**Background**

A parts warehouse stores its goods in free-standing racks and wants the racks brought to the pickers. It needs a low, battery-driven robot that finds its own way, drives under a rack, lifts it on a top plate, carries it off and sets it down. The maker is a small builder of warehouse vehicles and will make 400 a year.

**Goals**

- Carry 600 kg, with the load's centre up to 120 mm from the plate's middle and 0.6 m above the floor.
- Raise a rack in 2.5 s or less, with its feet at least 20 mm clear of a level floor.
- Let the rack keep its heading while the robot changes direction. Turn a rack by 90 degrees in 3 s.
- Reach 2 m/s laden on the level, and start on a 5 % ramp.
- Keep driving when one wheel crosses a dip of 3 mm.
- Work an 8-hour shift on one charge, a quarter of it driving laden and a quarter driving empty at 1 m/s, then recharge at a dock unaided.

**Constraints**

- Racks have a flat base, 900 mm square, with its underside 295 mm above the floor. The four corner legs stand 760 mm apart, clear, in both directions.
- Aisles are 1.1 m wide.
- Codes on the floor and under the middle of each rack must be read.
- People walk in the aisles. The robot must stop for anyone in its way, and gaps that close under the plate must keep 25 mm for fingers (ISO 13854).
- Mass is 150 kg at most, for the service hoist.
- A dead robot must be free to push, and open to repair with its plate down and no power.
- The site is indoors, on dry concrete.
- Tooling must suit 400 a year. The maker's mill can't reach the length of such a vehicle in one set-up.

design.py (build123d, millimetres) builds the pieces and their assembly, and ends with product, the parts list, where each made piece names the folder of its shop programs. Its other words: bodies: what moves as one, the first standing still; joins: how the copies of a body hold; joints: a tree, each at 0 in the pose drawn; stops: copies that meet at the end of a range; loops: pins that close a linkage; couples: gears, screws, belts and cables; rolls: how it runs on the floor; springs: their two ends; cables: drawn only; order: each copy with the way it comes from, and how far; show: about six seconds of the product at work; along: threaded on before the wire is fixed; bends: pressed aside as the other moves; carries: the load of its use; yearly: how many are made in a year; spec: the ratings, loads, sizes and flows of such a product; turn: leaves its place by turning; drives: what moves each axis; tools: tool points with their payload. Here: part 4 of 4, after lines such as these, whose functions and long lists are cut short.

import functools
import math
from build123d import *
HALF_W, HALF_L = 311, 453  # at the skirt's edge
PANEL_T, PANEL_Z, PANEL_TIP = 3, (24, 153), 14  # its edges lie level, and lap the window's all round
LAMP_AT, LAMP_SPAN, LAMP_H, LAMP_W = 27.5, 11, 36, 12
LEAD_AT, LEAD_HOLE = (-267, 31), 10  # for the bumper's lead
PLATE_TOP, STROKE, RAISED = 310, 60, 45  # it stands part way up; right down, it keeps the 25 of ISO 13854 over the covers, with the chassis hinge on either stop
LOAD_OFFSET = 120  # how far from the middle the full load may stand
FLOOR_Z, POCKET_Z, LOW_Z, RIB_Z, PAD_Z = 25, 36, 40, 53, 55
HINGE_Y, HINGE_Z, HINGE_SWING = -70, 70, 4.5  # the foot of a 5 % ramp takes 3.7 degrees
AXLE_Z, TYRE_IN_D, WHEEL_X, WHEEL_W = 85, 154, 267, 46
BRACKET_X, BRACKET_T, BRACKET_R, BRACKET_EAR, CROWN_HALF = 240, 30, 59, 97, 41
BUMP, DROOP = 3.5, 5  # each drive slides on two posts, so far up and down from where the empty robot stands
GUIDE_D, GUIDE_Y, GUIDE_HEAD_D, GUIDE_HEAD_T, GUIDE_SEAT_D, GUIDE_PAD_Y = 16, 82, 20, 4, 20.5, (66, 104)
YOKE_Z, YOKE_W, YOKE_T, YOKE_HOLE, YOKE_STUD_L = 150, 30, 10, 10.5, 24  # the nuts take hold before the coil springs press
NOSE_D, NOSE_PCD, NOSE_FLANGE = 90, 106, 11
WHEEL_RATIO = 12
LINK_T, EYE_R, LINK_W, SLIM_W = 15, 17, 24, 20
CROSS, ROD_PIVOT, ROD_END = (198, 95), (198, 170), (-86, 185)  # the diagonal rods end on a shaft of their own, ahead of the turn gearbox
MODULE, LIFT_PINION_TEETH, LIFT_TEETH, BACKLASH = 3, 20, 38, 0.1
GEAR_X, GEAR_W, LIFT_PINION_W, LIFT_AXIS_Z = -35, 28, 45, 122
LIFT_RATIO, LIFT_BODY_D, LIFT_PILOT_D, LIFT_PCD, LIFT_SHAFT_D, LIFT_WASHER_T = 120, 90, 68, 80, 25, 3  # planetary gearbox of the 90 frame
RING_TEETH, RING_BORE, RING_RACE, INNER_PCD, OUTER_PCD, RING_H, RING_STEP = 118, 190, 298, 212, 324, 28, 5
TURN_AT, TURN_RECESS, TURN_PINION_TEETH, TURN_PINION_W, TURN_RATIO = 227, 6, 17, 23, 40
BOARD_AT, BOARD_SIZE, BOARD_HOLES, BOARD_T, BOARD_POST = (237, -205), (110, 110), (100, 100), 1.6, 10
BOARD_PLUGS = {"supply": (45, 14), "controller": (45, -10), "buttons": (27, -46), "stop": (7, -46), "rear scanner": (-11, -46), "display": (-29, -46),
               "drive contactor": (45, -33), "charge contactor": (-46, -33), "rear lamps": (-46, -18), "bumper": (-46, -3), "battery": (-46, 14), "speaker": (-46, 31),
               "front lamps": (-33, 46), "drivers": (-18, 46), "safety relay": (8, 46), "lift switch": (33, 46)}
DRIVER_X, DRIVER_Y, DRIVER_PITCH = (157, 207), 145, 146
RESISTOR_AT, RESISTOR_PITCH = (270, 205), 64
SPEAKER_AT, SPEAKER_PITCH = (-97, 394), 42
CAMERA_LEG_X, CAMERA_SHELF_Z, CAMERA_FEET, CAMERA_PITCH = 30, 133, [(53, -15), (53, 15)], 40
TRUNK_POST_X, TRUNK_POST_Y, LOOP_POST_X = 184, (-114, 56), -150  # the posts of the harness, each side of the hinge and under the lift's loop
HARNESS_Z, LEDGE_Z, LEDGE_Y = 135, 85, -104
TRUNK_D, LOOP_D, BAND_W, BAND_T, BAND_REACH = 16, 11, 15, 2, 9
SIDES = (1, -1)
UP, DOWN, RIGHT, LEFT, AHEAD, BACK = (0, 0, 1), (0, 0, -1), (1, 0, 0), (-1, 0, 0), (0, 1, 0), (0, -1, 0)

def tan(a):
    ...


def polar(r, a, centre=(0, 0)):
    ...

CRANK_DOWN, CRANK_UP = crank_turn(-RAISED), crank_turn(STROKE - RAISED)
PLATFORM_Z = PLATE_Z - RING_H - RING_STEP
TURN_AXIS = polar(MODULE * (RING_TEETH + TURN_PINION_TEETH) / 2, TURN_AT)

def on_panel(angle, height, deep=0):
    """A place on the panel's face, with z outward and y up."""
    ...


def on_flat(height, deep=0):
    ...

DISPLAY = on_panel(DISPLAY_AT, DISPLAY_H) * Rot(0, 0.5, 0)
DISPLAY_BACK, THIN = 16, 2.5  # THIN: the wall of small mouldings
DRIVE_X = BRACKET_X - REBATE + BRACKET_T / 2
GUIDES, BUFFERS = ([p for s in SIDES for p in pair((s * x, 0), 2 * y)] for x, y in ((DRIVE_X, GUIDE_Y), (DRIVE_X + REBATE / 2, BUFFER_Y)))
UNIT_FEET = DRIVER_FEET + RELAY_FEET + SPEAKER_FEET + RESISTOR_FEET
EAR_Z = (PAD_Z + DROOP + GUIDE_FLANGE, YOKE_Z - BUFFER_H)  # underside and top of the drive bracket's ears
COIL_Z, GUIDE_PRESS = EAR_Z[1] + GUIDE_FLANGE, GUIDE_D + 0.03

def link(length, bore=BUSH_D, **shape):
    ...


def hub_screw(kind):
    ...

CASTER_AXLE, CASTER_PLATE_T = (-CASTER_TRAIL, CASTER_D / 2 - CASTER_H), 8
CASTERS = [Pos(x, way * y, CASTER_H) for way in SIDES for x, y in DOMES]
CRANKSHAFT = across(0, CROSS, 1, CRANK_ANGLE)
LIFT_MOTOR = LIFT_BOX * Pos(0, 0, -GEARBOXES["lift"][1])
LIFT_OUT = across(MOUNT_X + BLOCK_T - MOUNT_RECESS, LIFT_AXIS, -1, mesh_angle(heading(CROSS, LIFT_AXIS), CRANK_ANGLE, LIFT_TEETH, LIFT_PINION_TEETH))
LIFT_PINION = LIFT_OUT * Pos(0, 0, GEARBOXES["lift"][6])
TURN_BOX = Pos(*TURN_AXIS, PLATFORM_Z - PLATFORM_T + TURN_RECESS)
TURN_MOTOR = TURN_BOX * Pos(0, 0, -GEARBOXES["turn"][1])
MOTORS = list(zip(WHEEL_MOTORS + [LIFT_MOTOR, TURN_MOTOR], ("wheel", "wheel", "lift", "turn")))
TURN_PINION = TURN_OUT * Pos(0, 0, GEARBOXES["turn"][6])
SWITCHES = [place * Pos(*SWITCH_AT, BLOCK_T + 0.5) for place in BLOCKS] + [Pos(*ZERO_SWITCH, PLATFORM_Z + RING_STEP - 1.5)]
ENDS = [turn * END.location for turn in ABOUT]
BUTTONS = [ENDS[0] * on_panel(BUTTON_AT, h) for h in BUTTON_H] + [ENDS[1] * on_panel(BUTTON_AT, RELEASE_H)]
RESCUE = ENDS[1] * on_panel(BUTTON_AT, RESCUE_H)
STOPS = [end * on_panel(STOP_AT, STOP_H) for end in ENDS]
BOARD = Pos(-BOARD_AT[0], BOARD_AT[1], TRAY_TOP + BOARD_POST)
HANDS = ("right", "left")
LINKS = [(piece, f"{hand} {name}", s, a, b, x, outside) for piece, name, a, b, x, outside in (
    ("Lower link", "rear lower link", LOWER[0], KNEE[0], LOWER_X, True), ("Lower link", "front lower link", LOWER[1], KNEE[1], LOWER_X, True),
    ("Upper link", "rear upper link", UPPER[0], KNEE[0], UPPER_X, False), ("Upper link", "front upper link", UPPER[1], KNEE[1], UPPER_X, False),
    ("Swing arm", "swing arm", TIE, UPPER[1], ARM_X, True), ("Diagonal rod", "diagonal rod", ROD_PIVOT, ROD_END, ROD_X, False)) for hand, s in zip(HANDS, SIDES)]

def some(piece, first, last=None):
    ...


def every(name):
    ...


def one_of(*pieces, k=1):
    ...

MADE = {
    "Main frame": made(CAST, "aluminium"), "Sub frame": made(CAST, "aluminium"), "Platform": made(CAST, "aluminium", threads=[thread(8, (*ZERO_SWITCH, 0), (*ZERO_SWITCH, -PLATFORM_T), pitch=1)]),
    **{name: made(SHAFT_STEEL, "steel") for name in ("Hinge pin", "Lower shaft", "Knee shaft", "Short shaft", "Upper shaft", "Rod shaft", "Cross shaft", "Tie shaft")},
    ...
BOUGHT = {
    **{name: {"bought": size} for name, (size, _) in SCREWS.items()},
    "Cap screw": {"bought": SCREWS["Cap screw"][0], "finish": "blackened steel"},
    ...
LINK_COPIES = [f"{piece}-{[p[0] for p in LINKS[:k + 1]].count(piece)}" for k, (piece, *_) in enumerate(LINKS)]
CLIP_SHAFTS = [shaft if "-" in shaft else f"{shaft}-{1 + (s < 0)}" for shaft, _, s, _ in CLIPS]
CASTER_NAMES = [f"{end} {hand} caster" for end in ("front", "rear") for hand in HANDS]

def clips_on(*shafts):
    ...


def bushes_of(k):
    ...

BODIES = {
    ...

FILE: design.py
    "sub frame": one_of("Sub frame", "Lower shaft", "Network switch", "Converter", "Fuse", "Socket bracket", "Charging funnel", "Charging contacts", "Rear scanner", "Controller", "IO board",
                        "Battery", "Battery strap", "Strap pad", "Rear cover", "Rear panel", "Display frame", "Display", "Power button", "Reset button", "Emergency stop button",
                        "Stop button nut", "Bumper", "Grommet", "Panel rib", "Precharge unit", "Charging diode")
    + [c for piece in ("Hinge bush", "Shaft screw", "Contactor", "Tray", "Button nut", "Light strip", "Bumper cap", "Short harness post", "Trunk clamp", "Harness screw") for c in some(piece, 1, 2)]
    + [c for name in ("Socket screw", "Rear scanner screw", "Rear unit screw, thread lock", "Tray screw, thread lock", "Board screw", "Strap screw, thread lock", "Display screw") for c in every(name)]
    + some("Caster plate", 3, 4) + some("Caster screw", 9, 16) + some("Board standoff", 1, 4) + some("Rear post", 1, 4) + some("Cover sleeve", 1, 4) + some("Cover screw", 1, 4) + clips_on("Lower shaft-1"),
    **{f"{hand} drive": one_of("Drive bracket", "Wheel gearbox housing", "Wheel motor stator", k=k) + some("Wheel gearbox screw", 8 * k - 7, 8 * k) + some("Motor screw", 4 * k - 3, 4 * k)
       + some("Guide bush", 4 * k - 3, 4 * k) + some("Load buffer", 2 * k - 1, 2 * k) for k, hand in enumerate(HANDS, 1)},
    **{f"{hand} wheel": one_of("Wheel gearbox flange", "Wheel hub", "Tyre", "Hub cap", k=k) + some("Hub screw", 6 * k - 5, 6 * k) + some("Cap screw", 6 * k - 5, 6 * k) for k, hand in enumerate(HANDS, 1)},
    **{f"{hand} wheel rotor": one_of("Wheel motor rotor", "Wheel gearbox sun", "Input clamp screw", k=k) for k, hand in enumerate(HANDS, 1)},
    **{f"{name} fork": [f"Caster fork-{k}"] for k, name in enumerate(CASTER_NAMES, 1)},
    **{f"{name} wheel": [f"Caster wheel-{k}"] for k, name in enumerate(CASTER_NAMES, 1)},
    "crank": one_of("Cross shaft", "Tie shaft", "Lift gear") + clips_on("Tie shaft-1") + some("Crank key", 1, 4)
    + [c for piece in ("Gear circlip", "Gear key", "Crank", "Clamp screw", "Shim ring", "Bearing inner ring") for c in some(piece, 1, 2)],
    "lift pinion": one_of("Lift gearbox shaft", "Lift pinion", "Lift pinion key", "Lift pinion washer", "Lift pinion screw, thread lock"),
    "lift rotor": one_of("Lift motor rotor", "Lift gearbox sun") + ["Input clamp screw-3"],
    **{link[1]: [LINK_COPIES[k], *bushes_of(k)] for k, link in enumerate(LINKS)},
    "couplers": some("Coupler", 1, 2) + some("Knee shaft", 1, 2) + every("Coupler set screw") + clips_on("Knee shaft-1", "Knee shaft-2"),
    "platform": some("Upper shaft", 1, 2) + one_of("Platform", "Rod shaft", "Turn gearbox housing", "Turn motor stator", "Slewing ring inner", "Pinion guard") + every("Pinion guard screw") + one_of("Proximity switch", "Switch nut", k=3)
    + every("Platform set screw") + every("Turn gearbox screw") + every("Ring screw") + some("Motor screw", 13, 16) + some("Dowel", 7, 8) + clips_on("Upper shaft-1", "Upper shaft-2", "Rod shaft-1"),
    "turn pinion": one_of("Turn gearbox shaft", "Turn pinion", "Turn pinion key", "Turn pinion washer", "Turn pinion screw, thread lock"),
    "turn rotor": one_of("Turn motor rotor", "Turn gearbox sun") + ["Input clamp screw-4"],
    "top plate": one_of("Top plate", "Slewing ring gear", "Pad", "Rating plate") + every("Plate screw"),
}

# Bushes, grommets and the bearings' bores are drawn at their nominal size; as sold they are tight there
JOINS = [
    *[[bush_copy, LINK_COPIES[k], "press"] for k in range(len(LINKS)) for bush_copy in bushes_of(k)],
    *[[f"Circlip-{k}", shaft, "snap"] for k, shaft in enumerate(CLIP_SHAFTS, 1)],
    *[[f"Dowel-{k}", "Main frame-1" if k <= 6 else "Platform-1", "press"] for k in range(1, 9)],
    *[[post, "Main frame-1", "press"] for post in some("Guide post", 1, 4)],
    *[[bush_copy, f"Drive bracket-{k}", "press"] for k in (1, 2) for bush_copy in some("Guide bush", 4 * k - 3, 4 * k)],
    *[join for k in (1, 2) for join in (
        [f"Hinge bush-{k}", "Sub frame-1", "press"], [f"Stop pin-{k}", "Main frame-1", "press"], [f"Tyre-{k}", f"Wheel hub-{k}", "overmould"],
        [f"Wheel gearbox sun-{k}", f"Wheel motor rotor-{k}", "clamp"], [f"Gear circlip-{k}", "Cross shaft-1", "snap"], [f"Crank-{k}", "Cross shaft-1", "clamp"],
        [f"Crank-{k}", "Tie shaft-1", "press"], [f"Bearing inner ring-{k}", "Cross shaft-1", "press"])],
    ["Grommet-1", "Rear cover-1", "press"], ["Grommet-2", "Front cover-1", "press"], ["Lift gearbox sun-1", "Lift motor rotor-1", "clamp"], ["Turn gearbox sun-1", "Turn motor rotor-1", "clamp"],
    ["Pad-1", "Top plate-1", "glue"], ["Rating plate-1", "Top plate-1", "glue"], ["Strap pad-1", "Battery strap-1", "glue"],
    ["Display frame-1", "Rear panel-1", "glue"], ["Depth camera-1", "Front panel-1", "glue"], ["Right seam lip-1", "Front cover-1", "glue"], ["Left seam lip-1", "Front cover-1", "glue"],
    *[[copy, f"{end} {host}-1", "glue"] for k, end in ((1, "Rear"), (2, "Front"))
      for host, held in (("cover", [f"{end} panel-1", f"Panel rib-{k}", f"Bumper-{k}", *some("Bumper cap", 2 * k - 1, 2 * k)]), ("panel", [f"Panel rib-{k}", *some("Light strip", 2 * k - 1, 2 * k)]))
      for copy in held],
]


def hinge(name, on_body, moves, at, axis=RIGHT, **more):
    return {"name": name, "type": "hinge", "on": on_body, "moves": moves, "at": list(at), "axis": list(axis), **more}


def pivot(link, end):
    _, _, s, a, b, x, _ = link
    return [s * (x + LINK_T / 2), *(a, b)[end]]


LINK_ENDS = {"rear lower link": ("sub frame", "couplers"), "front lower link": ("main frame", "couplers"), "rear upper link": ("platform", "couplers"),
             "front upper link": ("platform", "couplers"), "swing arm": ("crank", "platform"), "diagonal rod": ("main frame", "platform")}
CARRIERS = {"right swing arm": "platform", "right front upper link": "couplers"}  # the links on which the tree goes on
JOINTS = [
    hinge("chassis hinge", "main frame", "sub frame", (0, HINGE_Y, HINGE_Z), range=[-HINGE_SWING, HINGE_SWING], holds_by="load"),  # the floor under wheels and casters sets it
    *[{"name": f"{hand} suspension", "type": "slide", "on": "main frame", "moves": f"{hand} drive", "at": [s * DRIVE_X, GUIDE_Y, sum(EAR_Z) / 2], "axis": list(UP), "range": [-DROOP, BUMP],
       "holds_by": "load"} for hand, s in zip(HANDS, SIDES)],  # floor and payload set it, against its springs
    *[hinge(f"{hand} wheel", f"{hand} drive", f"{hand} wheel", (s * (WHEEL_X + WHEEL_W / 2), 0, AXLE_Z), LEFT) for hand, s in zip(HANDS, SIDES)],
    *[hinge(f"{hand} wheel rotor", f"{hand} drive", f"{hand} wheel rotor", (s * (BRACKET_X - NOSE_FLANGE), 0, AXLE_Z), LEFT) for hand, s in zip(HANDS, SIDES)],
    *[joint for k, (name, place) in enumerate(zip(CASTER_NAMES, CASTERS)) for joint in (
        hinge(f"{name} swivel", "main frame" if k < 2 else "sub frame", f"{name} fork", place.position - Vector(0, 0, 12), UP),
        hinge(f"{name} wheel", f"{name} fork", f"{name} wheel", place.position + Vector(0, *CASTER_AXLE), LEFT))],
    hinge("lift", "main frame", "crank", (0, *CROSS), LEFT, range=[CRANK_DOWN, CRANK_UP]),
    hinge("lift pinion", "main frame", "lift pinion", LIFT_OUT.position, LEFT),
    hinge("lift rotor", "main frame", "lift rotor", LIFT_MOTOR.position, LEFT),
    *[joint for link in sorted(LINKS, key=lambda link: link[0] != "Swing arm") for joint in (
        [hinge(link[1], LINK_ENDS[link[1].partition(" ")[2]][0], link[1], pivot(link, 0))]
        + ([hinge(f"{CARRIERS[link[1]]} pivot", link[1], CARRIERS[link[1]], pivot(link, 1))] if link[1] in CARRIERS else []))],
    hinge("turn", "platform", "top plate", (0, 0, PLATFORM_Z + RING_H / 2), UP),
    hinge("turn pinion", "platform", "turn pinion", TURN_BOX.position, UP),
    hinge("turn rotor", "platform", "turn rotor", TURN_MOTOR.position, UP),
]
LOOPS = [{"between": [link[1], LINK_ENDS[link[1].partition(" ")[2]][1]], "at": pivot(link, 1), "axis": list(RIGHT)} for link in LINKS if link[1] not in CARRIERS]
COUPLES = [
    *[{"follows": f"{hand} wheel rotor", "drive": f"{hand} wheel", "ratio": WHEEL_RATIO, "between": one_of("Wheel gearbox sun", "Wheel gearbox flange", k=k), "unit": True} for k, hand in enumerate(HANDS, 1)],
    {"follows": "lift pinion", "drive": "lift", "ratio": -LIFT_TEETH / LIFT_PINION_TEETH, "between": ["Lift pinion-1", "Lift gear-1"]},
    {"follows": "lift rotor", "drive": "lift pinion", "ratio": LIFT_RATIO, "between": ["Lift gearbox sun-1", "Lift gearbox shaft-1"], "unit": True},
    {"follows": "turn pinion", "drive": "turn", "ratio": -RING_TEETH / TURN_PINION_TEETH, "between": ["Turn pinion-1", "Slewing ring gear-1"]},
    {"follows": "turn rotor", "drive": "turn pinion", "ratio": TURN_RATIO, "between": ["Turn gearbox sun-1", "Turn gearbox shaft-1"], "unit": True},
]


def put(names, way=None, travel=None, path=None):
    names = [names] if isinstance(names, str) else list(names)
    return {"put": names, **({"path": [list(p) for p in path]} if path else {"from": list(way), "travel": travel} if way else {})}


def group(name, *steps):
    return {"group": name, "steps": list(steps)}


def outward(place, sign=1):
    return [sign * v for v in Plane(place).z_dir]


def side(s):
    return (s, 0, 0)


def bushed(k):
    """A link with its two bushes pressed in."""
    _, name, s, _, _, _, outside = LINKS[k]
    return group(name, put(LINK_COPIES[k]), put(bushes_of(k), side(s if outside else -s), 25))


def links_on(first, travel, path=None):
    """Two links of one kind, each from its side."""
    return [step for k in (first, first + 1) for s in [LINKS[k][2]] for step in (
        bushed(k), put("@" + LINKS[k][1], side(s), travel, path and [(s * x, y, z) for x, y, z in path]))]


def clips(first, travel, path=None):
    return [put(f"Circlip-{k}", side(s), travel, path and [(s * x, y, z) for x, y, z in path]) for k, s in zip((first, first + 1), SIDES)]


def gearmotor(name, output, number, k=1):
    """The motor goes onto its gearbox, and the input hub is clamped through the hole in the housing."""
    place, kind = MOTORS[number - 1]
    return group(f"{name} gearmotor {k}", put(one_of(f"{name} gearbox housing", f"{name} gearbox {output}", f"{name} gearbox sun", k=k)),
                 put(one_of(f"{name} motor stator", f"{name} motor rotor", k=k), outward(place, -1), 50), put(some("Motor screw", 4 * number - 3, 4 * number), outward(place, -1), 135),
                 put(f"Input clamp screw-{number}", outward(place * hub_screw(kind)), 70))


def drive_module(k, s):
    bushes = some("Guide bush", 4 * k - 3, 4 * k)
    return [gearmotor("Wheel", "flange", k, k),
            group(f"drive module {k}", put(f"Drive bracket-{k}"), put(bushes[::2], DOWN, 60), put(bushes[1::2], UP, 45), put(some("Load buffer", 2 * k - 1, 2 * k), UP, 40),
                  put(f"@Wheel gearmotor {k}", side(-s), 80), put(some("Wheel gearbox screw", 8 * k - 7, 8 * k), side(-s), 150)),
            put(f"@drive module {k}", UP, 250)]


def wheel_on(k, s):
    return [group(f"wheel {k}", put(f"Wheel hub-{k}"), {"put": [f"Tyre-{k}"], "in_place": "poured"}), put(f"@wheel {k}", side(s), 70),
            put(some("Hub screw", 6 * k - 5, 6 * k), side(s), 35), put(f"Hub cap-{k}", side(s), 25), put(some("Cap screw", 6 * k - 5, 6 * k), side(s), 25)]


def cover_group(k, end):
    inward = outward(ENDS[k - 1] * on_flat(0), -1)
    switches = [(f"Emergency stop button-{k}", f"Stop button nut-{k}", STOPS[k - 1])]
    buttons = list(zip(one_of("Power button", "Reset button", "Brake button"), some("Button nut", 1, 3), BUTTONS))
    switches += buttons[:2] if k == 1 else [("Rescue socket-1", "Socket nut-1", RESCUE), *buttons[2:]]
    behind = outward(ENDS[0] * DISPLAY, -1)
    fitted = [put("Display frame-1", behind, 30), put("Display-1", behind, 40), put(every("Display screw"), behind, 25)] if k == 1 else [put("Depth camera-1", inward, 100)]
    lamps = [put(f"Light strip-{2 * k - 1 + j}", outward(ENDS[k - 1] * on_panel(s * LAMP_AT, 0), -1), 60) for j, s in enumerate(SIDES)]
    return [group(f"{end} panel", put(f"{end} panel-1"), *lamps, *fitted),
            group(f"{end} cover", put(f"{end} cover-1"), put(f"@{end} panel", path=[[30 * v for v in inward], (0, 0, -200)]),
                  put(f"Panel rib-{k}", path=[(0, 45 if k == 1 else -45, 0), (0, 0, -200)]),
                  *[step for switch, its_nut, place in switches for step in (put(switch, outward(place), 60), put(its_nut, path=[[45 * v for v in outward(place, -1)], (0, 0, -160)]))],
                  put(f"Grommet-{k}", path=[(20 if k == 1 else -20, 0, 0), (0, 0, -60)]), put(f"Bumper-{k}", [-v for v in inward], 220), *[put(f"Bumper cap-{2 * k - 1 + j}", side(s if k == 1 else -s), 30) for j, s in enumerate(SIDES)],
                  *([put(one_of("Right seam lip", "Left seam lip"), DOWN, 210)] if k == 2 else [])),
            put(f"@{end} cover", UP, 320)]


# The chassis is built on a stand that leaves its underside free, for guide posts, casters, shaft screws and mount screws; it is set on the floor when the wheels are on.
# Setting blocks on the main frame carry the platform part way up its stroke, and hold the swing arms and knees in line, until links and rods are on their shafts.
# For service, with the lift raised: each cover comes off after its four screws and the hub caps, and lays open its boards, drives and battery.
# Without its strap, the battery is lifted by its grips as far as the plate, and slides out to the right, over the controller.
# With the lift down and no power: the plate's own eight screws come out through the pad at any angle; the plate lifts off, and then the covers.
# At every 45 degrees of the plate, as when it is parked, the key holes lie over the ring's screws, and plate and ring can lift off as one.
# A drive lifts off its posts after its wheel and its yoke. The rear posts stand before the hinge pins, and so go in after them.
# The front scanner is aimed on the floor, empty, before the front cover goes on: level sideways, and 130 high at the end of its field; the full load lifts that to 165.
KEY_WAY = list(Plane(CRANKSHAFT).y_dir)
OVERHEAD = [(60, 0, 0), (0, 0, 200)]  # the way between platform and yoke
ORDER = [
    put("Main frame-1"),
    group("sub frame", put("Sub frame-1"), *[put(f"Hinge bush-{k}", side(s), 130) for k, s in zip((1, 2), SIDES)]), put("@sub frame", UP, 130),
    *[step for k, s in zip((1, 2), SIDES) for step in (put([f"Hinge pin-{k}", f"Stop pin-{k}"], side(s), 160), put(f"Keeper plate-{k}", side(s), 90), put(some("Keeper screw, thread lock", 2 * k - 1, 2 * k), side(s), 100))],
    put(some("Dowel", 1, 6), UP, 60), put(some("Guide post", 1, 4), DOWN, 160),
    *[put(one_of("Caster plate", "Caster fork", "Caster wheel", k=k), DOWN, 80) for k in range(1, 5)], put(every("Caster screw"), DOWN, 80),
    # the lower links, with their shafts and couplers
    *[step for k in (1, 2) for step in (
        group(f"lower links {k}", put([f"Lower shaft-{k}", f"Knee shaft-{k}"]), *links_on(2 * k - 2, 70), *clips(2 * k - 1, 50)), put(f"@lower links {k}", UP, 90))],
    put(every("Shaft screw"), DOWN, 45),
    *[put(f"Coupler-{k}", path=[(s * 45, 0, 0), (0, 0, 150)]) for k, s in zip((1, 2), SIDES)], put(every("Coupler set screw"), UP, 20),
    # the crank shaft in its blocks
    group("tie shaft", put("Tie shaft-1"), *clips(15, 50), *links_on(8, 50)),
    *[group(f"bearing block {k}", put(f"Bearing block-{k}"), put(f"Short shaft-{k}", side(s), 45), put(f"Circlip-{16 + k}", side(-s), 20)) for k, s in zip((1, 2), SIDES)],
    group("crank shaft", put("Cross shaft-1"), put("Gear circlip-2", RIGHT, 90), *[put(f"Gear key-{k}", [s * v for v in KEY_WAY], 20) for k, s in zip((1, 2), SIDES)],
          put("Lift gear-1", LEFT, 135), put("Gear circlip-1", LEFT, 75), put(some("Crank key", 1, 2), KEY_WAY, 20), put(some("Crank key", 3, 4), [-v for v in KEY_WAY], 20),
          put("@tie shaft", list(Plane(CRANKSHAFT).x_dir), 90),
          *[step for k, s in zip((1, 2), SIDES) for step in (
              put(f"Crank-{k}", side(s), 55), put(f"Clamp screw-{k}", KEY_WAY, 90), put(f"Shim ring-{k}", side(s), 30),
              put(one_of("Bearing inner ring", "Bearing outer ring", k=k), side(s), 30), put(f"@bearing block {k}", side(s), 40))]),
    put("@crank shaft", UP, 130), put(every("Drive screw"), UP, 200),
    # the gearmotors
    gearmotor("Lift", "shaft", 3),
    group("lift drive", put("@Lift gearmotor 1"), put("Lift pinion key-1", list(Plane(LIFT_PINION).y_dir), 60), put("Lift motor mount-1", LEFT, 80), put(every("Lift gearbox screw"), LEFT, 60)),
    put("@lift drive", UP, 200), put(every("Mount screw"), DOWN, 60),
    *[put(name, path=[(-reach, 0, 0), (0, 0, 150)]) for name, reach in (("Lift pinion-1", LIFT_PINION_W + 3), ("Lift pinion washer-1", 10), ("Lift pinion screw, thread lock-1", 22))],
    put("Gear guard-1", path=[(0, 22, 0), (0, 0, 160)]), put(every("Gear guard screw"), UP, 160),
    *drive_module(1, 1), *drive_module(2, -1), put(some("Wheel spring", 1, 4), UP, 100), put(some("Yoke", 1, 2), UP, 80), put(some("Yoke nut, thread lock", 1, 4), UP, 70),
    *[step for k, s in zip((1, 2), SIDES) for step in (put(f"Proximity switch-{k}", path=[(s * 56, 0, 0), (0, 0, 120)]), put(f"Switch nut-{k}", path=[(s * 30, 0, 0), (0, 0, 120)]))],
    group("cameras", put("Camera bracket-1"), put("Floor camera-1", LEFT, 70), put("Rack camera-1", UP, 20), put(every("Camera screw"), UP, 60)),
    put("@cameras", UP, 200), put(every("Front unit screw, thread lock")[len(UNIT_FEET):], UP, 200),
    # the platform, and the links that carry it
    group("platform", put("Platform-1"), put(some("Dowel", 7, 8), UP, 25), put("Proximity switch-3", DOWN, 100), put("Switch nut-3", DOWN, 100),
          put("Rod shaft-1", RIGHT, 290), put(some("Platform set screw", 5, 6), DOWN, 30)),
    put("@platform", UP, 160), put(some("Upper shaft", 1, 2), RIGHT, 460),
    *links_on(4, 0, [(47, 0, 0), (0, 0, 25), (200, 0, 0)]), *links_on(6, 0, [(30, 0, 0), (0, 0, 25), *OVERHEAD]),
    *[step for first in (5, 7, 9, 11) for step in clips(first, 0, [(32, 0, 0), (0, 0, 30), *OVERHEAD])],

    *links_on(10, 0, [(25, 0, 0), *OVERHEAD]), *clips(13, 0, [(20, 0, 0), *OVERHEAD]), *clips(19, 0, [(20, 0, 0), (0, 0, 20), (200, 0, 0)]),
    put(some("Platform set screw", 1, 2), BACK, 110), put(some("Platform set screw", 3, 4), AHEAD, 150),
    gearmotor("Turn", "shaft", 4), put("@Turn gearmotor 1", path=[(0, 0, -41), (0, -49, 0), (0, 0, 20), (0, -36, 0), (0, 0, 250)]), put(every("Turn gearbox screw"), UP, 50),
    put("Turn pinion key-1", list(Plane(TURN_PINION).y_dir), 40), put("Pinion guard-1", UP, 40), put(every("Pinion guard screw"), UP, 45),
    put("Turn pinion-1", UP, 35), put("Turn pinion washer-1", UP, 15), put("Turn pinion screw, thread lock-1", UP, 25),
    # the electrics
    put(some("Aiming stud", 1, 3), UP, 140), put(some("Aiming nut", 1, 3), UP, 130), put(some("Aiming nut", 4, 6), UP, 90),
    group("front scanner", put("Scanner bracket-1"), put("Front scanner-1", UP, 20), put(every("Front scanner screw"), DOWN, 30)), put("@front scanner", UP, 200), put(some("Aiming nut", 7, 9), UP, 110),
    put(some("Wheel driver", 1, 2) + some("Braking resistor", 1, 2) + one_of("Lift driver", "Turn driver", "Safety relay", "Speaker"), UP, 280),
    put(every("Front unit screw, thread lock")[:len(UNIT_FEET)], UP, 280),
    group("charging socket", put("Socket bracket-1"), put("Rear scanner-1", UP, 20), put(every("Rear scanner screw"), DOWN, 115), put("Charging contacts-1", AHEAD, 60),
          put("Charging funnel-1", BACK, 30), put(every("Socket screw"), AHEAD, 60)),
    put(some("Contactor", 1, 2) + one_of("Network switch", "Converter", "Fuse", "Precharge unit", "Charging diode"), UP, 100), put("@charging socket", UP, 100), put(every("Rear unit screw, thread lock"), UP, 160),
    put(some("Tray", 1, 2), UP, 220), put(every("Tray screw, thread lock"), UP, 220), put(["Controller-1", *some("Board standoff", 1, 4)], UP, 220), put("IO board-1", UP, 220), put(every("Board screw"), UP, 220),
    put("Battery-1", UP, 280), group("battery strap", put("Battery strap-1"), put("Strap pad-1", DOWN, 160)), put("@battery strap", UP, 260), put(every("Strap screw, thread lock"), UP, 260),
    put(some("Rear post", 1, 4) + some("Front post", 1, 4) + some("Short harness post", 1, 2) + some("Long harness post", 1, 3), UP, 270),
    put("Loop clamp-1", path=[(0, 0, 20), (-30, 0, 0), (0, 0, 160)]), put(some("Trunk clamp", 1, 4), UP, 180), put(every("Harness screw"), UP, 180),
    # ring, covers, wheels and plate
    put(one_of("Slewing ring inner", "Slewing ring gear"), UP, 50), put(every("Ring screw"), UP, 45),
    *cover_group(2, "Front"), *cover_group(1, "Rear"), put(some("Cover sleeve", 1, 8), UP, 170), put(every("Cover screw"), UP, 170), *wheel_on(1, 1), *wheel_on(2, -1),
    group("top plate", put("Top plate-1"), put(one_of("Pad", "Rating plate"), UP, 20)), put("@top plate", UP, 30), put(every("Plate screw"), UP, 40),
]


# ================================================================ the harness
MAIN, SUB, RED, BLACK, GREY, ORANGE, GREEN = "main frame", "sub frame", "red rubber", "black rubber", "grey rubber", "orange rubber", "green rubber"
BEND = 4  # radius, in diameters


def cable(d, finish, *runs):
    """Each run is a body and the corners of the way on it; between two runs the cable hangs free."""
    through = []
    for body, *way in runs:
        way = [Vector(p) for p in way]
        legs = [(b - a).normalized() for a, b in zip(way, way[1:])]
        points = [(way[0], legs[0])]
        for corner, before, after in zip(way[1:], legs, legs[1:]):
            reach = BEND * d * tan(before.get_angle(after) / 2)
            points += [(corner - before * reach, before), (corner + after * reach, after)]
        for point, leg in points + [(way[-1], legs[-1])]:
            if not through or math.dist(point, through[-1][1]) > 1.5:
                through.append([body, [round(v, 1) for v in point], [round(v, 3) for v in leg]])
    return {"d": d, "finish": finish, "through": through}


def behind(place, deep, length):
    """A lead that leaves the back of a part."""
    return [(place * Pos(0, 0, -z)).position for z in (deep, deep + length)]


def twin(*runs):
    """A red and a black wire side by side."""
    return [cable(2, finish, *[(body, *[(x + s * 1.2, y, z) for x, y, z in way]) for body, *way in runs]) for finish, s in zip((RED, BLACK), SIDES)]


def from_board(plug, z):
    x, y, top = (BOARD * Pos(*BOARD_PLUGS[plug], BOARD_T + 7)).position
    return [(x, y, top), (x, y, z)]


def in_clamp(post_x, d, way, place):
    """The x and z of a cable that lies at (radius, angle) in a clamp, whose loop is on the side `way` of its post."""
    out, z = polar(*place, (d / 2 + BAND_REACH, HARNESS_Z + BAND_T + d / 2))
    return post_x + way * out, z


LANES = {"plus": (5, -90), "minus": (5, -16), "drivers": (5.5, 48), "relay": (5, 112), "switch": (6.5, 170), "speaker": (6.5, 212), "lamps": (1.3, 180), "camera": (5.5, 190)}


def over_hinge(s, lane, rear, front):
    """A lane of the trunk, which bows between its two clamps: 9 of slack for the 6 that the chassis hinge takes."""
    (x, z), (back, ahead) = in_clamp(s * TRUNK_POST_X, TRUNK_D, s, LANES[lane]), TRUNK_POST_Y
    return (SUB, *rear, (x, back - 20, z), (x, back + 15, z), (x, back + 33, z + 10)), (MAIN, (x, ahead - 33, z + 10), (x, ahead - 15, z), (x, ahead + 16, z), *front)


def under_lift(angle, top, front):
    """A lane of the loop from the platform; its slack outlasts the stroke."""
    (x, z), y = in_clamp(LOOP_POST_X, LOOP_D, 1, (3, angle)), TRUNK_POST_Y[1]
    return ("platform", *top), (MAIN, (x, y - 30, z + 6), (x, y - 12, z), (x, y + 14, z), *front)


def lamp_lead(k, length=16, up=3):
    return behind(ENDS[k // 2] * on_panel(SIDES[k % 2] * LAMP_AT, LAMP_H + up), PANEL_T + 2.1, length)


def rising(lead, z):
    return [*lead, (lead[-1].X, lead[-1].Y, z)]


def bumper_lead(s):
    y, z = LEAD_AT
    return [(s * x, -s * y, z + rise) for x, rise in ((HALF_W - 0.3, -2), (HALF_W - 8.5, 3), (HALF_W - 13, 90))]


PLUG_Z, POWER_Y, MOTOR_Y, SIGNAL_Y = LOW_Z + 88, DRIVER_Y - 42, DRIVER_Y, DRIVER_Y + 42  # the drivers' three plugs
INNER, OUTER = DRIVER_X
# On and off: one pole of the power button wakes the battery's BMS, which switches the pack on; the other tells the controller, which shuts down and switches the BMS off over CAN.
# Rails: 50.4 V from the battery, 60 A fuse; behind the drive contactor it feeds the four servo drivers (two pairs of 10 mm2; 37 A in all when the laden robot speeds up).
#   The precharge unit lies across that contactor: it fills the drivers' capacitors through 22 ohm (2.7 A at most) for a second, and only then the contactor closes.
#   The converter hangs on the fuse, ahead of the drive contactor. The charging diode lies across the charge contactor, and conducts only inward, so the contacts stay dead.
#   A charger begins with 3 A through it, which wakes a flat pack and feeds the converter; the IO board sees its voltage on the contacts, and closes the contactor for 30 A.
#   24 V, 6 A from the converter feeds the IO board, and through it the controller, relay, drivers' logic, brakes and lamps (4.5 A with all on); 5 V and 3.3 V are made on the board.
#   The controller passes 24 V on to the network switch, and this to the code cameras; the safety relay passes it on to the front scanner.
# Drives: each motor has one cable for its phases and brake, and one for its encoder, both to its own driver, which has the brake's output. The drivers hang on CAN.
#   Each wheel driver has a braking resistor on its chopper, which takes over at 60 V, when the battery is full or cut off: 1.3 kW, for the 1 kW and 1.5 kJ of a laden stop downhill.
#   While the brake button is held and the drives are off, the wheel and turn drivers lift their brakes, and the robot can be pushed and its plate turned; the controller shuts down
#   with 5 % of charge left for that. If the robot is dead, 24 V from outside at the rescue socket feeds the 24 V rail, at the safety relay, and the button works again.
# Inputs: the lift's right switch goes to the lift driver: it sees the crank's eye 7 degrees before the top and its tail 6 before the bottom.
#   The left one goes to the IO board: it sees the tail in the lower half of the stroke, and so tells the two ends apart. The plate's zero switch goes to the turn driver.
#   Rear scanner, display, buttons and the battery's BMS go to the IO board; the front scanner's data and the depth camera to the controller; the code cameras to the network switch.
# Stop: both stop buttons, both bumpers and the front scanner's OSSDs go to the safety relay (the rear ones through the IO board's tracks), and so do the wheel drivers' encoder outputs.
#   On a trip the motors brake at 1.2 m/s2, but with no more than the brakes' 900 N, which give 0.74 m/s2 with 732 kg down 5 %. The relay watches a ramp of 0.7 m/s2:
#   at standstill, or as soon as the speed is 0.1 m/s above the ramp, it takes the drivers' safe torque off, which drops all four brakes.
#   It picks the scanner's field by the speed, for drivers that fail at once, laden and downhill: at 2.2 m/s that is 0.6 m of response, 3.5 m of braking and 0.4 m to spare,
#   4.5 m in all; at 1.5 m/s it is 2.5 m, and at 1 m/s 1.5 m.
#   In reverse it trips above 0.05 m/s: 2 mm to switch the bumper, 1.5 of response and 1 of braking (1.7 downhill) stay within the 6 that the bumper gives. The robot turns round to go further.
#   After a trip of the scanner the drive contactor stays in, and the relay gives the torque back by itself when the field has been clear for 2 s; the controller sounds the speaker and drives on.
#   A stop button, a bumper or a failed ramp also takes off the supply of the drive contactor's and the precharge relay's coils, and latches: the reset button restarts it,
#   if the contactor's mirror contact is shut. Outputs of the IO board: three coils, lamps, speaker.
# No two sockets of the IO board take the same plug.
# Grey, green and orange cables have several cores. Plugs and ties are not drawn, nor the service loops that let a cover be lifted before it is unplugged
CABLES = [
    # 50.4 V
    cable(7, RED, (SUB, (16, -351, 112), (16, -351, 102), (16, -366, 70))),
    cable(7, RED, (SUB, (-21, -368, 66), (-38, -368, 66), (-68, -391, 99), (-85, -391, 99))),
    cable(5, RED, (SUB, (-16, -373, 66), (-16, -398, 66), (40, -398, 66), (70, -391, 99), (85, -391, 99))),
    cable(5, RED, (SUB, (111, -391, 104), (111, -391, 125), (70, -391, 125), (45, -394, 125), (21, -394, 125))),
    cable(5, BLACK, (SUB, (10, -387.5, 125), (10, -378, 125), (24, -364, 125), (24, -355, 125))),
    *[cable(2.5, RED, (SUB, *[(s * x, y, z) for x, y, z in way])) for s in SIDES for way in (
        [(113, -394.5, 97), (124, -398, 97), (142, -398, 97), (142, -398, 72)], [(89, -394, 104), (89, -398, 118), (149, -398, 118), (149, -398, 72)])],
    *[cable(6, finish, *over_hinge(s, lane, [*way, (s * x, -214, 134), (s * x, -186, 150)], [(s * (OUTER + out), POWER_Y + out, PLUG_Z + 4)])) for s, lane, finish, x, out, way in (
        (-1, "plus", RED, 174, -4, [(-115, -391, 99), (-140, -391, 99), (-174, -345, 134)]), (-1, "minus", BLACK, 181, 4, [(0, -351, 132), (-160, -351, 132), (-181, -325, 134)]),
        (1, "plus", RED, 174, -4, [(-111, -387, 99), (-111, -360, 99), (150, -360, 99), (174, -320, 134)]), (1, "minus", BLACK, 181, 4, [(60, -351, 132), (160, -351, 132), (181, -325, 134)]))],
    *[cable(d, finish, (MAIN, (s * (OUTER - 8), y, PLUG_Z), (s * (INNER + 8), y, PLUG_Z))) for s in SIDES for d, finish, y in ((5, RED, POWER_Y - 5), (5, BLACK, POWER_Y + 5), (5, GREY, SIGNAL_Y))],
    cable(5, RED, (SUB, (-89, -391, 104), (-89, -391, 126), (-158, -358, 126), (-158, -308, 126), (-158, -270, 75), (-158, -248, 75), (-211, -212, 69))),
    cable(5, BLACK, (SUB, (0, -351, 118), (-158, -351, 118), (-158, -310, 118), (-158, -272, 68), (-158, -241, 68), (-211, -204, 68))),
    # motors and encoders; those of the wheels hang in a bow, which follows the suspension
    *[cable(7, ORANGE, (f"{hand} drive", (s * INNER, 10, 130), (s * INNER, 30, 130), (s * INNER, 42, 144)),
            (MAIN, (s * (INNER + 8), MOTOR_Y - 51, 166), (s * (INNER + 12), MOTOR_Y - 34, 166), (s * OUTER, MOTOR_Y - 6, 160), (s * OUTER, MOTOR_Y - 6, PLUG_Z + 4))) for hand, s in zip(HANDS, SIDES)],
    *[cable(5, GREEN, (f"{hand} drive", (s * (INNER + 9), 10, 130), (s * (INNER + 9), 26, 130), (s * (INNER + 9), 38, 136)),
            (MAIN, (s * 175, 88, 140), (s * 178, 100, 134), (s * 178, MOTOR_Y + 6, 134), (s * (OUTER - 6), MOTOR_Y + 6, PLUG_Z + 2))) for hand, s in zip(HANDS, SIDES)],
    *[cable(4, BLACK, (MAIN, *[(s * x, RESISTOR_AT[1] - 16, z) for x, z in ((RESISTOR_AT[0], LOW_Z + 28), (RESISTOR_AT[0], 118), (OUTER + 16, 118))])) for s in SIDES],
    cable(6, ORANGE, (MAIN, (197, 241, 117), (197, 229, 117), (182, 213, 116), (182, MOTOR_Y, 116), (INNER + 16, MOTOR_Y - 12, 116))),
    cable(5, GREEN, (MAIN, (207, 241, 128), (207, 228, 128), (INNER, 196, 141), (INNER, MOTOR_Y + 26, 141), (INNER, MOTOR_Y + 8, PLUG_Z + 4))),
    *[cable(5, finish, *under_lift(angle, [(x, TURN_AXIS[1] + 40, 167), (x, TURN_AXIS[1] + 60, 167), (x, TURN_AXIS[1] + 75, 182)], [(x - 4, MOTOR_Y - 40, 152), (-INNER, y, 152), (-INNER, y, PLUG_Z + 4)]))
      for finish, angle, x, y in ((ORANGE, -30, -134, MOTOR_Y - 6), (GREEN, -150, -141, MOTOR_Y + 6))],
    # 24 V and signals
    *[cable(3, finish, (SUB, *[(x, y + 2 * s, z) for x, y, z in [(-211, -191, 68), (-162, -191, 68), (-162, -191, 122), *from_board("supply", 122)[::-1]]])) for finish, s in zip((RED, BLACK), SIDES)],
    *[cable(2, finish, (SUB, (189, y, 132), (165, y, 132), (165, y, 66), (209, y, 66))) for finish, y in ((RED, -181), (BLACK, -184))],
    cable(4, GREY, (MAIN, (81, 409, 114), (60, 409, 114), (60, 409, 147), (40, 409, 147))),
    cable(3, BLACK, (SUB, *behind(BUTTONS[0] * Pos(-5, 0), 22, 18), (50, -374, 116), (50, -355, 118))),
    cable(5, GREY, (SUB, *from_board("controller", 142), (-165, -353, 142), (100, -353, 142), (170, -358, 124), (197, -290, 132), (197, -240, 132))),
    cable(5, GREEN, (SUB, (189, -175, 132), (165, -175, 132), (165, -175, 66), (209, -175, 66))),
    cable(4, GREY, (SUB, *from_board("buttons", 140), (-190, -364, 144), (130, -364, 144), *behind(BUTTONS[0], 22, 16)[::-1])),
    cable(2.5, GREY, (SUB, *behind(BUTTONS[0], 22, 12), *behind(BUTTONS[1], 22, 12)[::-1])),
    cable(4, GREY, (SUB, *from_board("stop", 148), (-200, -358, 149), (140, -358, 149), (180, -335, 118), *behind(STOPS[0], 38, 20)[::-1])),
    cable(3, GREY, (SUB, *from_board("rear scanner", 134), (-210, -369, 140), (-30, -362, 147), (-10, -362, 147), (-10, -376, 147))),
    cable(4, GREY, (SUB, *from_board("display", 126), (-220, -330, 118), *behind(ENDS[0] * DISPLAY, DISPLAY_BACK + 12, 30)[::-1])),
    cable(3, GREY, (SUB, *from_board("drive contactor", 120), (-166, -300, 110), (-164, -358, 100), (-138, -376, 88), (-118, -381, 88))),
    cable(3, GREY, (SUB, (-120, -384, 84), (-146, -378, 84), (-146, -378, 72))),
    cable(3, GREY, (SUB, *from_board("charge contactor", 120), (-240, -300, 104), (-165, -351, 95), (-130, -351, 88), (100, -351, 88), (100, -370, 88))),
    *twin((SUB, *from_board("rear lamps", 126), (-240, -330, 104), *rising(lamp_lead(1, 24), 96)[::-1])),
    *[cable(2, finish, (body, *lamp_lead(first, 12, up), *[(x, y, z + up) for x, y, z in way], *lamp_lead(last, 12, up)[::-1]))
      for body, first, last, way in ((SUB, 1, 0, [(-172, -374, 70), (-152, -356, 74), (152, -356, 74), (172, -374, 70)]), (MAIN, 2, 3, [(-150, 385, 62), (-135, 335, 94), (135, 335, 94), (150, 385, 62)]))
      for finish, up in ((RED, 5), (BLACK, 2))],
    cable(3, BLACK, (SUB, *bumper_lead(-1), *from_board("bumper", 123)[::-1])),
    cable(4, GREY, (SUB, *from_board("battery", 134), (-170, -352, 125), (0, -352, 125))),
    cable(5, GREY, *over_hinge(-1, "drivers", from_board("drivers", 146), [(-222, 100, 140), (-228, SIGNAL_Y - 25, PLUG_Z), (-OUTER - 8, SIGNAL_Y - 8, PLUG_Z)])),
    cable(5, GREY, *over_hinge(1, "drivers", [(221, -170, 132), (221, -161, 132)], [(222, 100, 140), (228, SIGNAL_Y - 25, PLUG_Z), (OUTER + 8, SIGNAL_Y - 8, PLUG_Z)])),
    cable(6, GREY, *over_hinge(-1, "relay", from_board("safety relay", 150), [(-190, 110, 148), (-182, 332, 146), (30, 332, 146), (86, 345, 114), (86, 374, 114)])),
    cable(3, GREY, *over_hinge(-1, "switch", from_board("lift switch", 146), [(-133, 84, 127.5), *behind(SWITCHES[1], 37, 19)[::-1]])),
    cable(3, GREY, *over_hinge(-1, "speaker", from_board("speaker", 140), [(-184, 100, 142), (-176, 370, 140), (*SPEAKER_AT, 100), (*SPEAKER_AT, 64)])),
    *twin(*over_hinge(-1, "lamps", from_board("front lamps", 134), [(-187, 100, 140), (-187, 340, 138), *rising(lamp_lead(2), 104)[::-1]])),
    cable(3, GREY, (MAIN, *behind(SWITCHES[0], 37, 35.5))),
    cable(3, GREY, *under_lift(90, behind(SWITCHES[2], 37, 32), [(-142, 105, 160), (-INNER, SIGNAL_Y, 160), (-INNER, SIGNAL_Y, PLUG_Z + 4)])),
    # the stop circuit in front
    cable(4, GREY, (MAIN, *behind(STOPS[1], 38, 20), (-170, 326, 122), (-60, 337, 122), (94, 337, 114), (94, 374, 114))),
    cable(2.5, GREY, (MAIN, *behind(BUTTONS[2], 22, 28), *behind(STOPS[1] * Pos(-6, 0), 38, 12)[::-1])),
    cable(4, BLACK, (MAIN, *behind(RESCUE, 13, 76), (64, 336, 128), (64, 379, 114), (81, 379, 114))),
    cable(3, BLACK, (MAIN, *bumper_lead(1), (270, 350, 114), (150, 379, 114), (127, 379, 114))),
    cable(4, GREY, (MAIN, (108, 374, 114), (108, 328, 114), (266, 326, 114), (266, SIGNAL_Y + 8, PLUG_Z), (OUTER + 8, SIGNAL_Y + 8, PLUG_Z))),
    cable(4, GREY, (MAIN, (101, 374, 114), (101, 335, 107), (-120, 335, 107), (-INNER, 280, PLUG_Z), (-INNER, SIGNAL_Y + 14, PLUG_Z))),
    # Ethernet and USB
    cable(5, GREEN, *over_hinge(1, "relay", [(198, -170, 132), (198, -161, 132)], [(190, 110, 148), (186, 225, 146), (266, 232, 142), (266, 334, 142), (100, 334, 142), (66, 362, 144), (40, 362, 144)])),
    cable(4, BLACK, *over_hinge(1, "camera", [(192, -170, 132), (192, -161, 132)], [(184, 100, 146), (180, 218, 140), (274, 222, 135), (274, 345, 134), (140, 425, 130), (70, 426, 95), (46, 432, 93)])),
    *[cable(5, GREEN, (MAIN, (0, -26, z), (0, y, z), (0, y, 66), (50, y, 66)), (SUB, (90, y, 66), (x, y, 66), (x, end, 66), (209, end, 66)))
      for z, y, x, end in ((CAMERA_SHELF_Z + 18, -71, 122, -166), (CAMERA_SHELF_Z - 16, -65.5, 129, -159))],
]

product = {
    "name": "Under-ride autonomous mobile robot with lifting turntable, 600 kg",
    "yearly": 400,
    "pieces": {**{name: {"folder": name.lower().replace(" ", "_"), **piece} for name, piece in MADE.items()}, **BOUGHT},
    "bodies": BODIES,
    "joins": JOINS,
    "joints": JOINTS,
    "loops": LOOPS,
    "couples": COUPLES,
    "stops": [{"joint": "chassis hinge", "at": s * HINGE_SWING, "between": ["Sub frame-1", "Stop pin-1"]} for s in SIDES]
    + [{"joint": f"{hand} suspension", "at": at, "between": between} for k, hand in enumerate(HANDS, 1)
       for at, between in ((BUMP, one_of("Drive bracket", "Yoke", k=k)), (-DROOP, [f"Guide bush-{4 * k - 3}", "Main frame-1"]))],
    "springs": [{"copy": f"Wheel spring-{k + 1}", "from": [MAIN, [*at, YOKE_Z]], "to": [f"{HANDS[k // 2]} drive", [*at, COIL_Z]]} for k, at in enumerate(GUIDES)],
    "bends": [[copy, f"Yoke-{k}"] for k in (1, 2) for copy in some("Load buffer", 2 * k - 1, 2 * k)],
    "rolls": {"along": list(AHEAD), "wheels": [[f"{hand} wheel", f"Tyre-{k}"] for k, hand in enumerate(HANDS, 1)] + [[f"{name} wheel", f"Caster wheel-{k}"] for k, name in enumerate(CASTER_NAMES, 1)]},
    # Laden, the wheels need 21 N m each on a slope of 5 %, and the lift 208 N m at half stroke and 70 at the top, where its brake holds 340. The turn's brake holds 194 N m.
    # The peaks of lift and turn are the drivers' current limits, set to what gearboxes and keys bear: the lift's is 200 N m and 7.1 kN at its pinion, and 167 MPa on that key.
    # At the cross shaft it is 380 N m. With two keys counted as one and a half, that puts 141 MPa on the gear's, and 230 on a crank's beside its clamp when the load stands to that side.
    "drives": [
        *[{"joint": f"{hand} wheel", "by": one_of("Wheel motor stator", "Wheel motor rotor", k=k), "rated": 27, "peak": 80, "speed": 1500, "brake": True} for k, hand in enumerate(HANDS, 1)],
        {"joint": "lift", "by": one_of("Lift motor stator", "Lift motor rotor"), "rated": 255, "peak": 380, "speed": 78.9, "brake": True},
        {"joint": "turn", "by": one_of("Turn motor stator", "Turn motor rotor"), "rated": 120, "peak": 250, "speed": 60, "brake": True},
    ],
    # The load's centre may lie 120 from the plate's middle up to 0.6 m above the floor, and 70 from it at 1 m. Laden, the drives speed up at 0.5 m/s2, and the brakes give 1.23.
    # Both ends stay down at these limits together: starting up 5 % with the load behind leaves 150 N on the front casters, and braking with it ahead 70 N on the rear ones.
    # With the load to one side, one caster of the other side may then go light; the drive wheels stay down.
    "tools": [{"on": "Pad-1", "at": [0, 0, PLATE_TOP], "payload_kg": 600}],
    "carries": [{"on": ["Pad-1"], "newtons": 5900}],
    "cables": CABLES,
    "order": ORDER,
    "show": [{"move": {"lift": CRANK_DOWN, "chassis hinge": 0}, "seconds": 1.7}, {"move": {"roll": 600}, "seconds": 1.5}, {"move": {"lift": CRANK_UP, "chassis hinge": 0}, "seconds": 1.7},
             {"move": {"turn": 180}, "seconds": 3}, {"move": {"roll": 0}, "seconds": 1.5}],
    # The mean of a shift, with the robot laden and empty at 1 m/s for a quarter of the time each: 75 W for electronics and brakes, 45 W for driving, lifting and turning.
    "spec": {"size": [648, 930, 310], "grams": 132000, "volts": 50.4, "watts": 120, "run_hours": 8,
             "loads": [{"on": "Pad-1", "newtons": 5900, "way": list(DOWN), "at": [LOAD_OFFSET, 0, PLATE_TOP]}]},
}
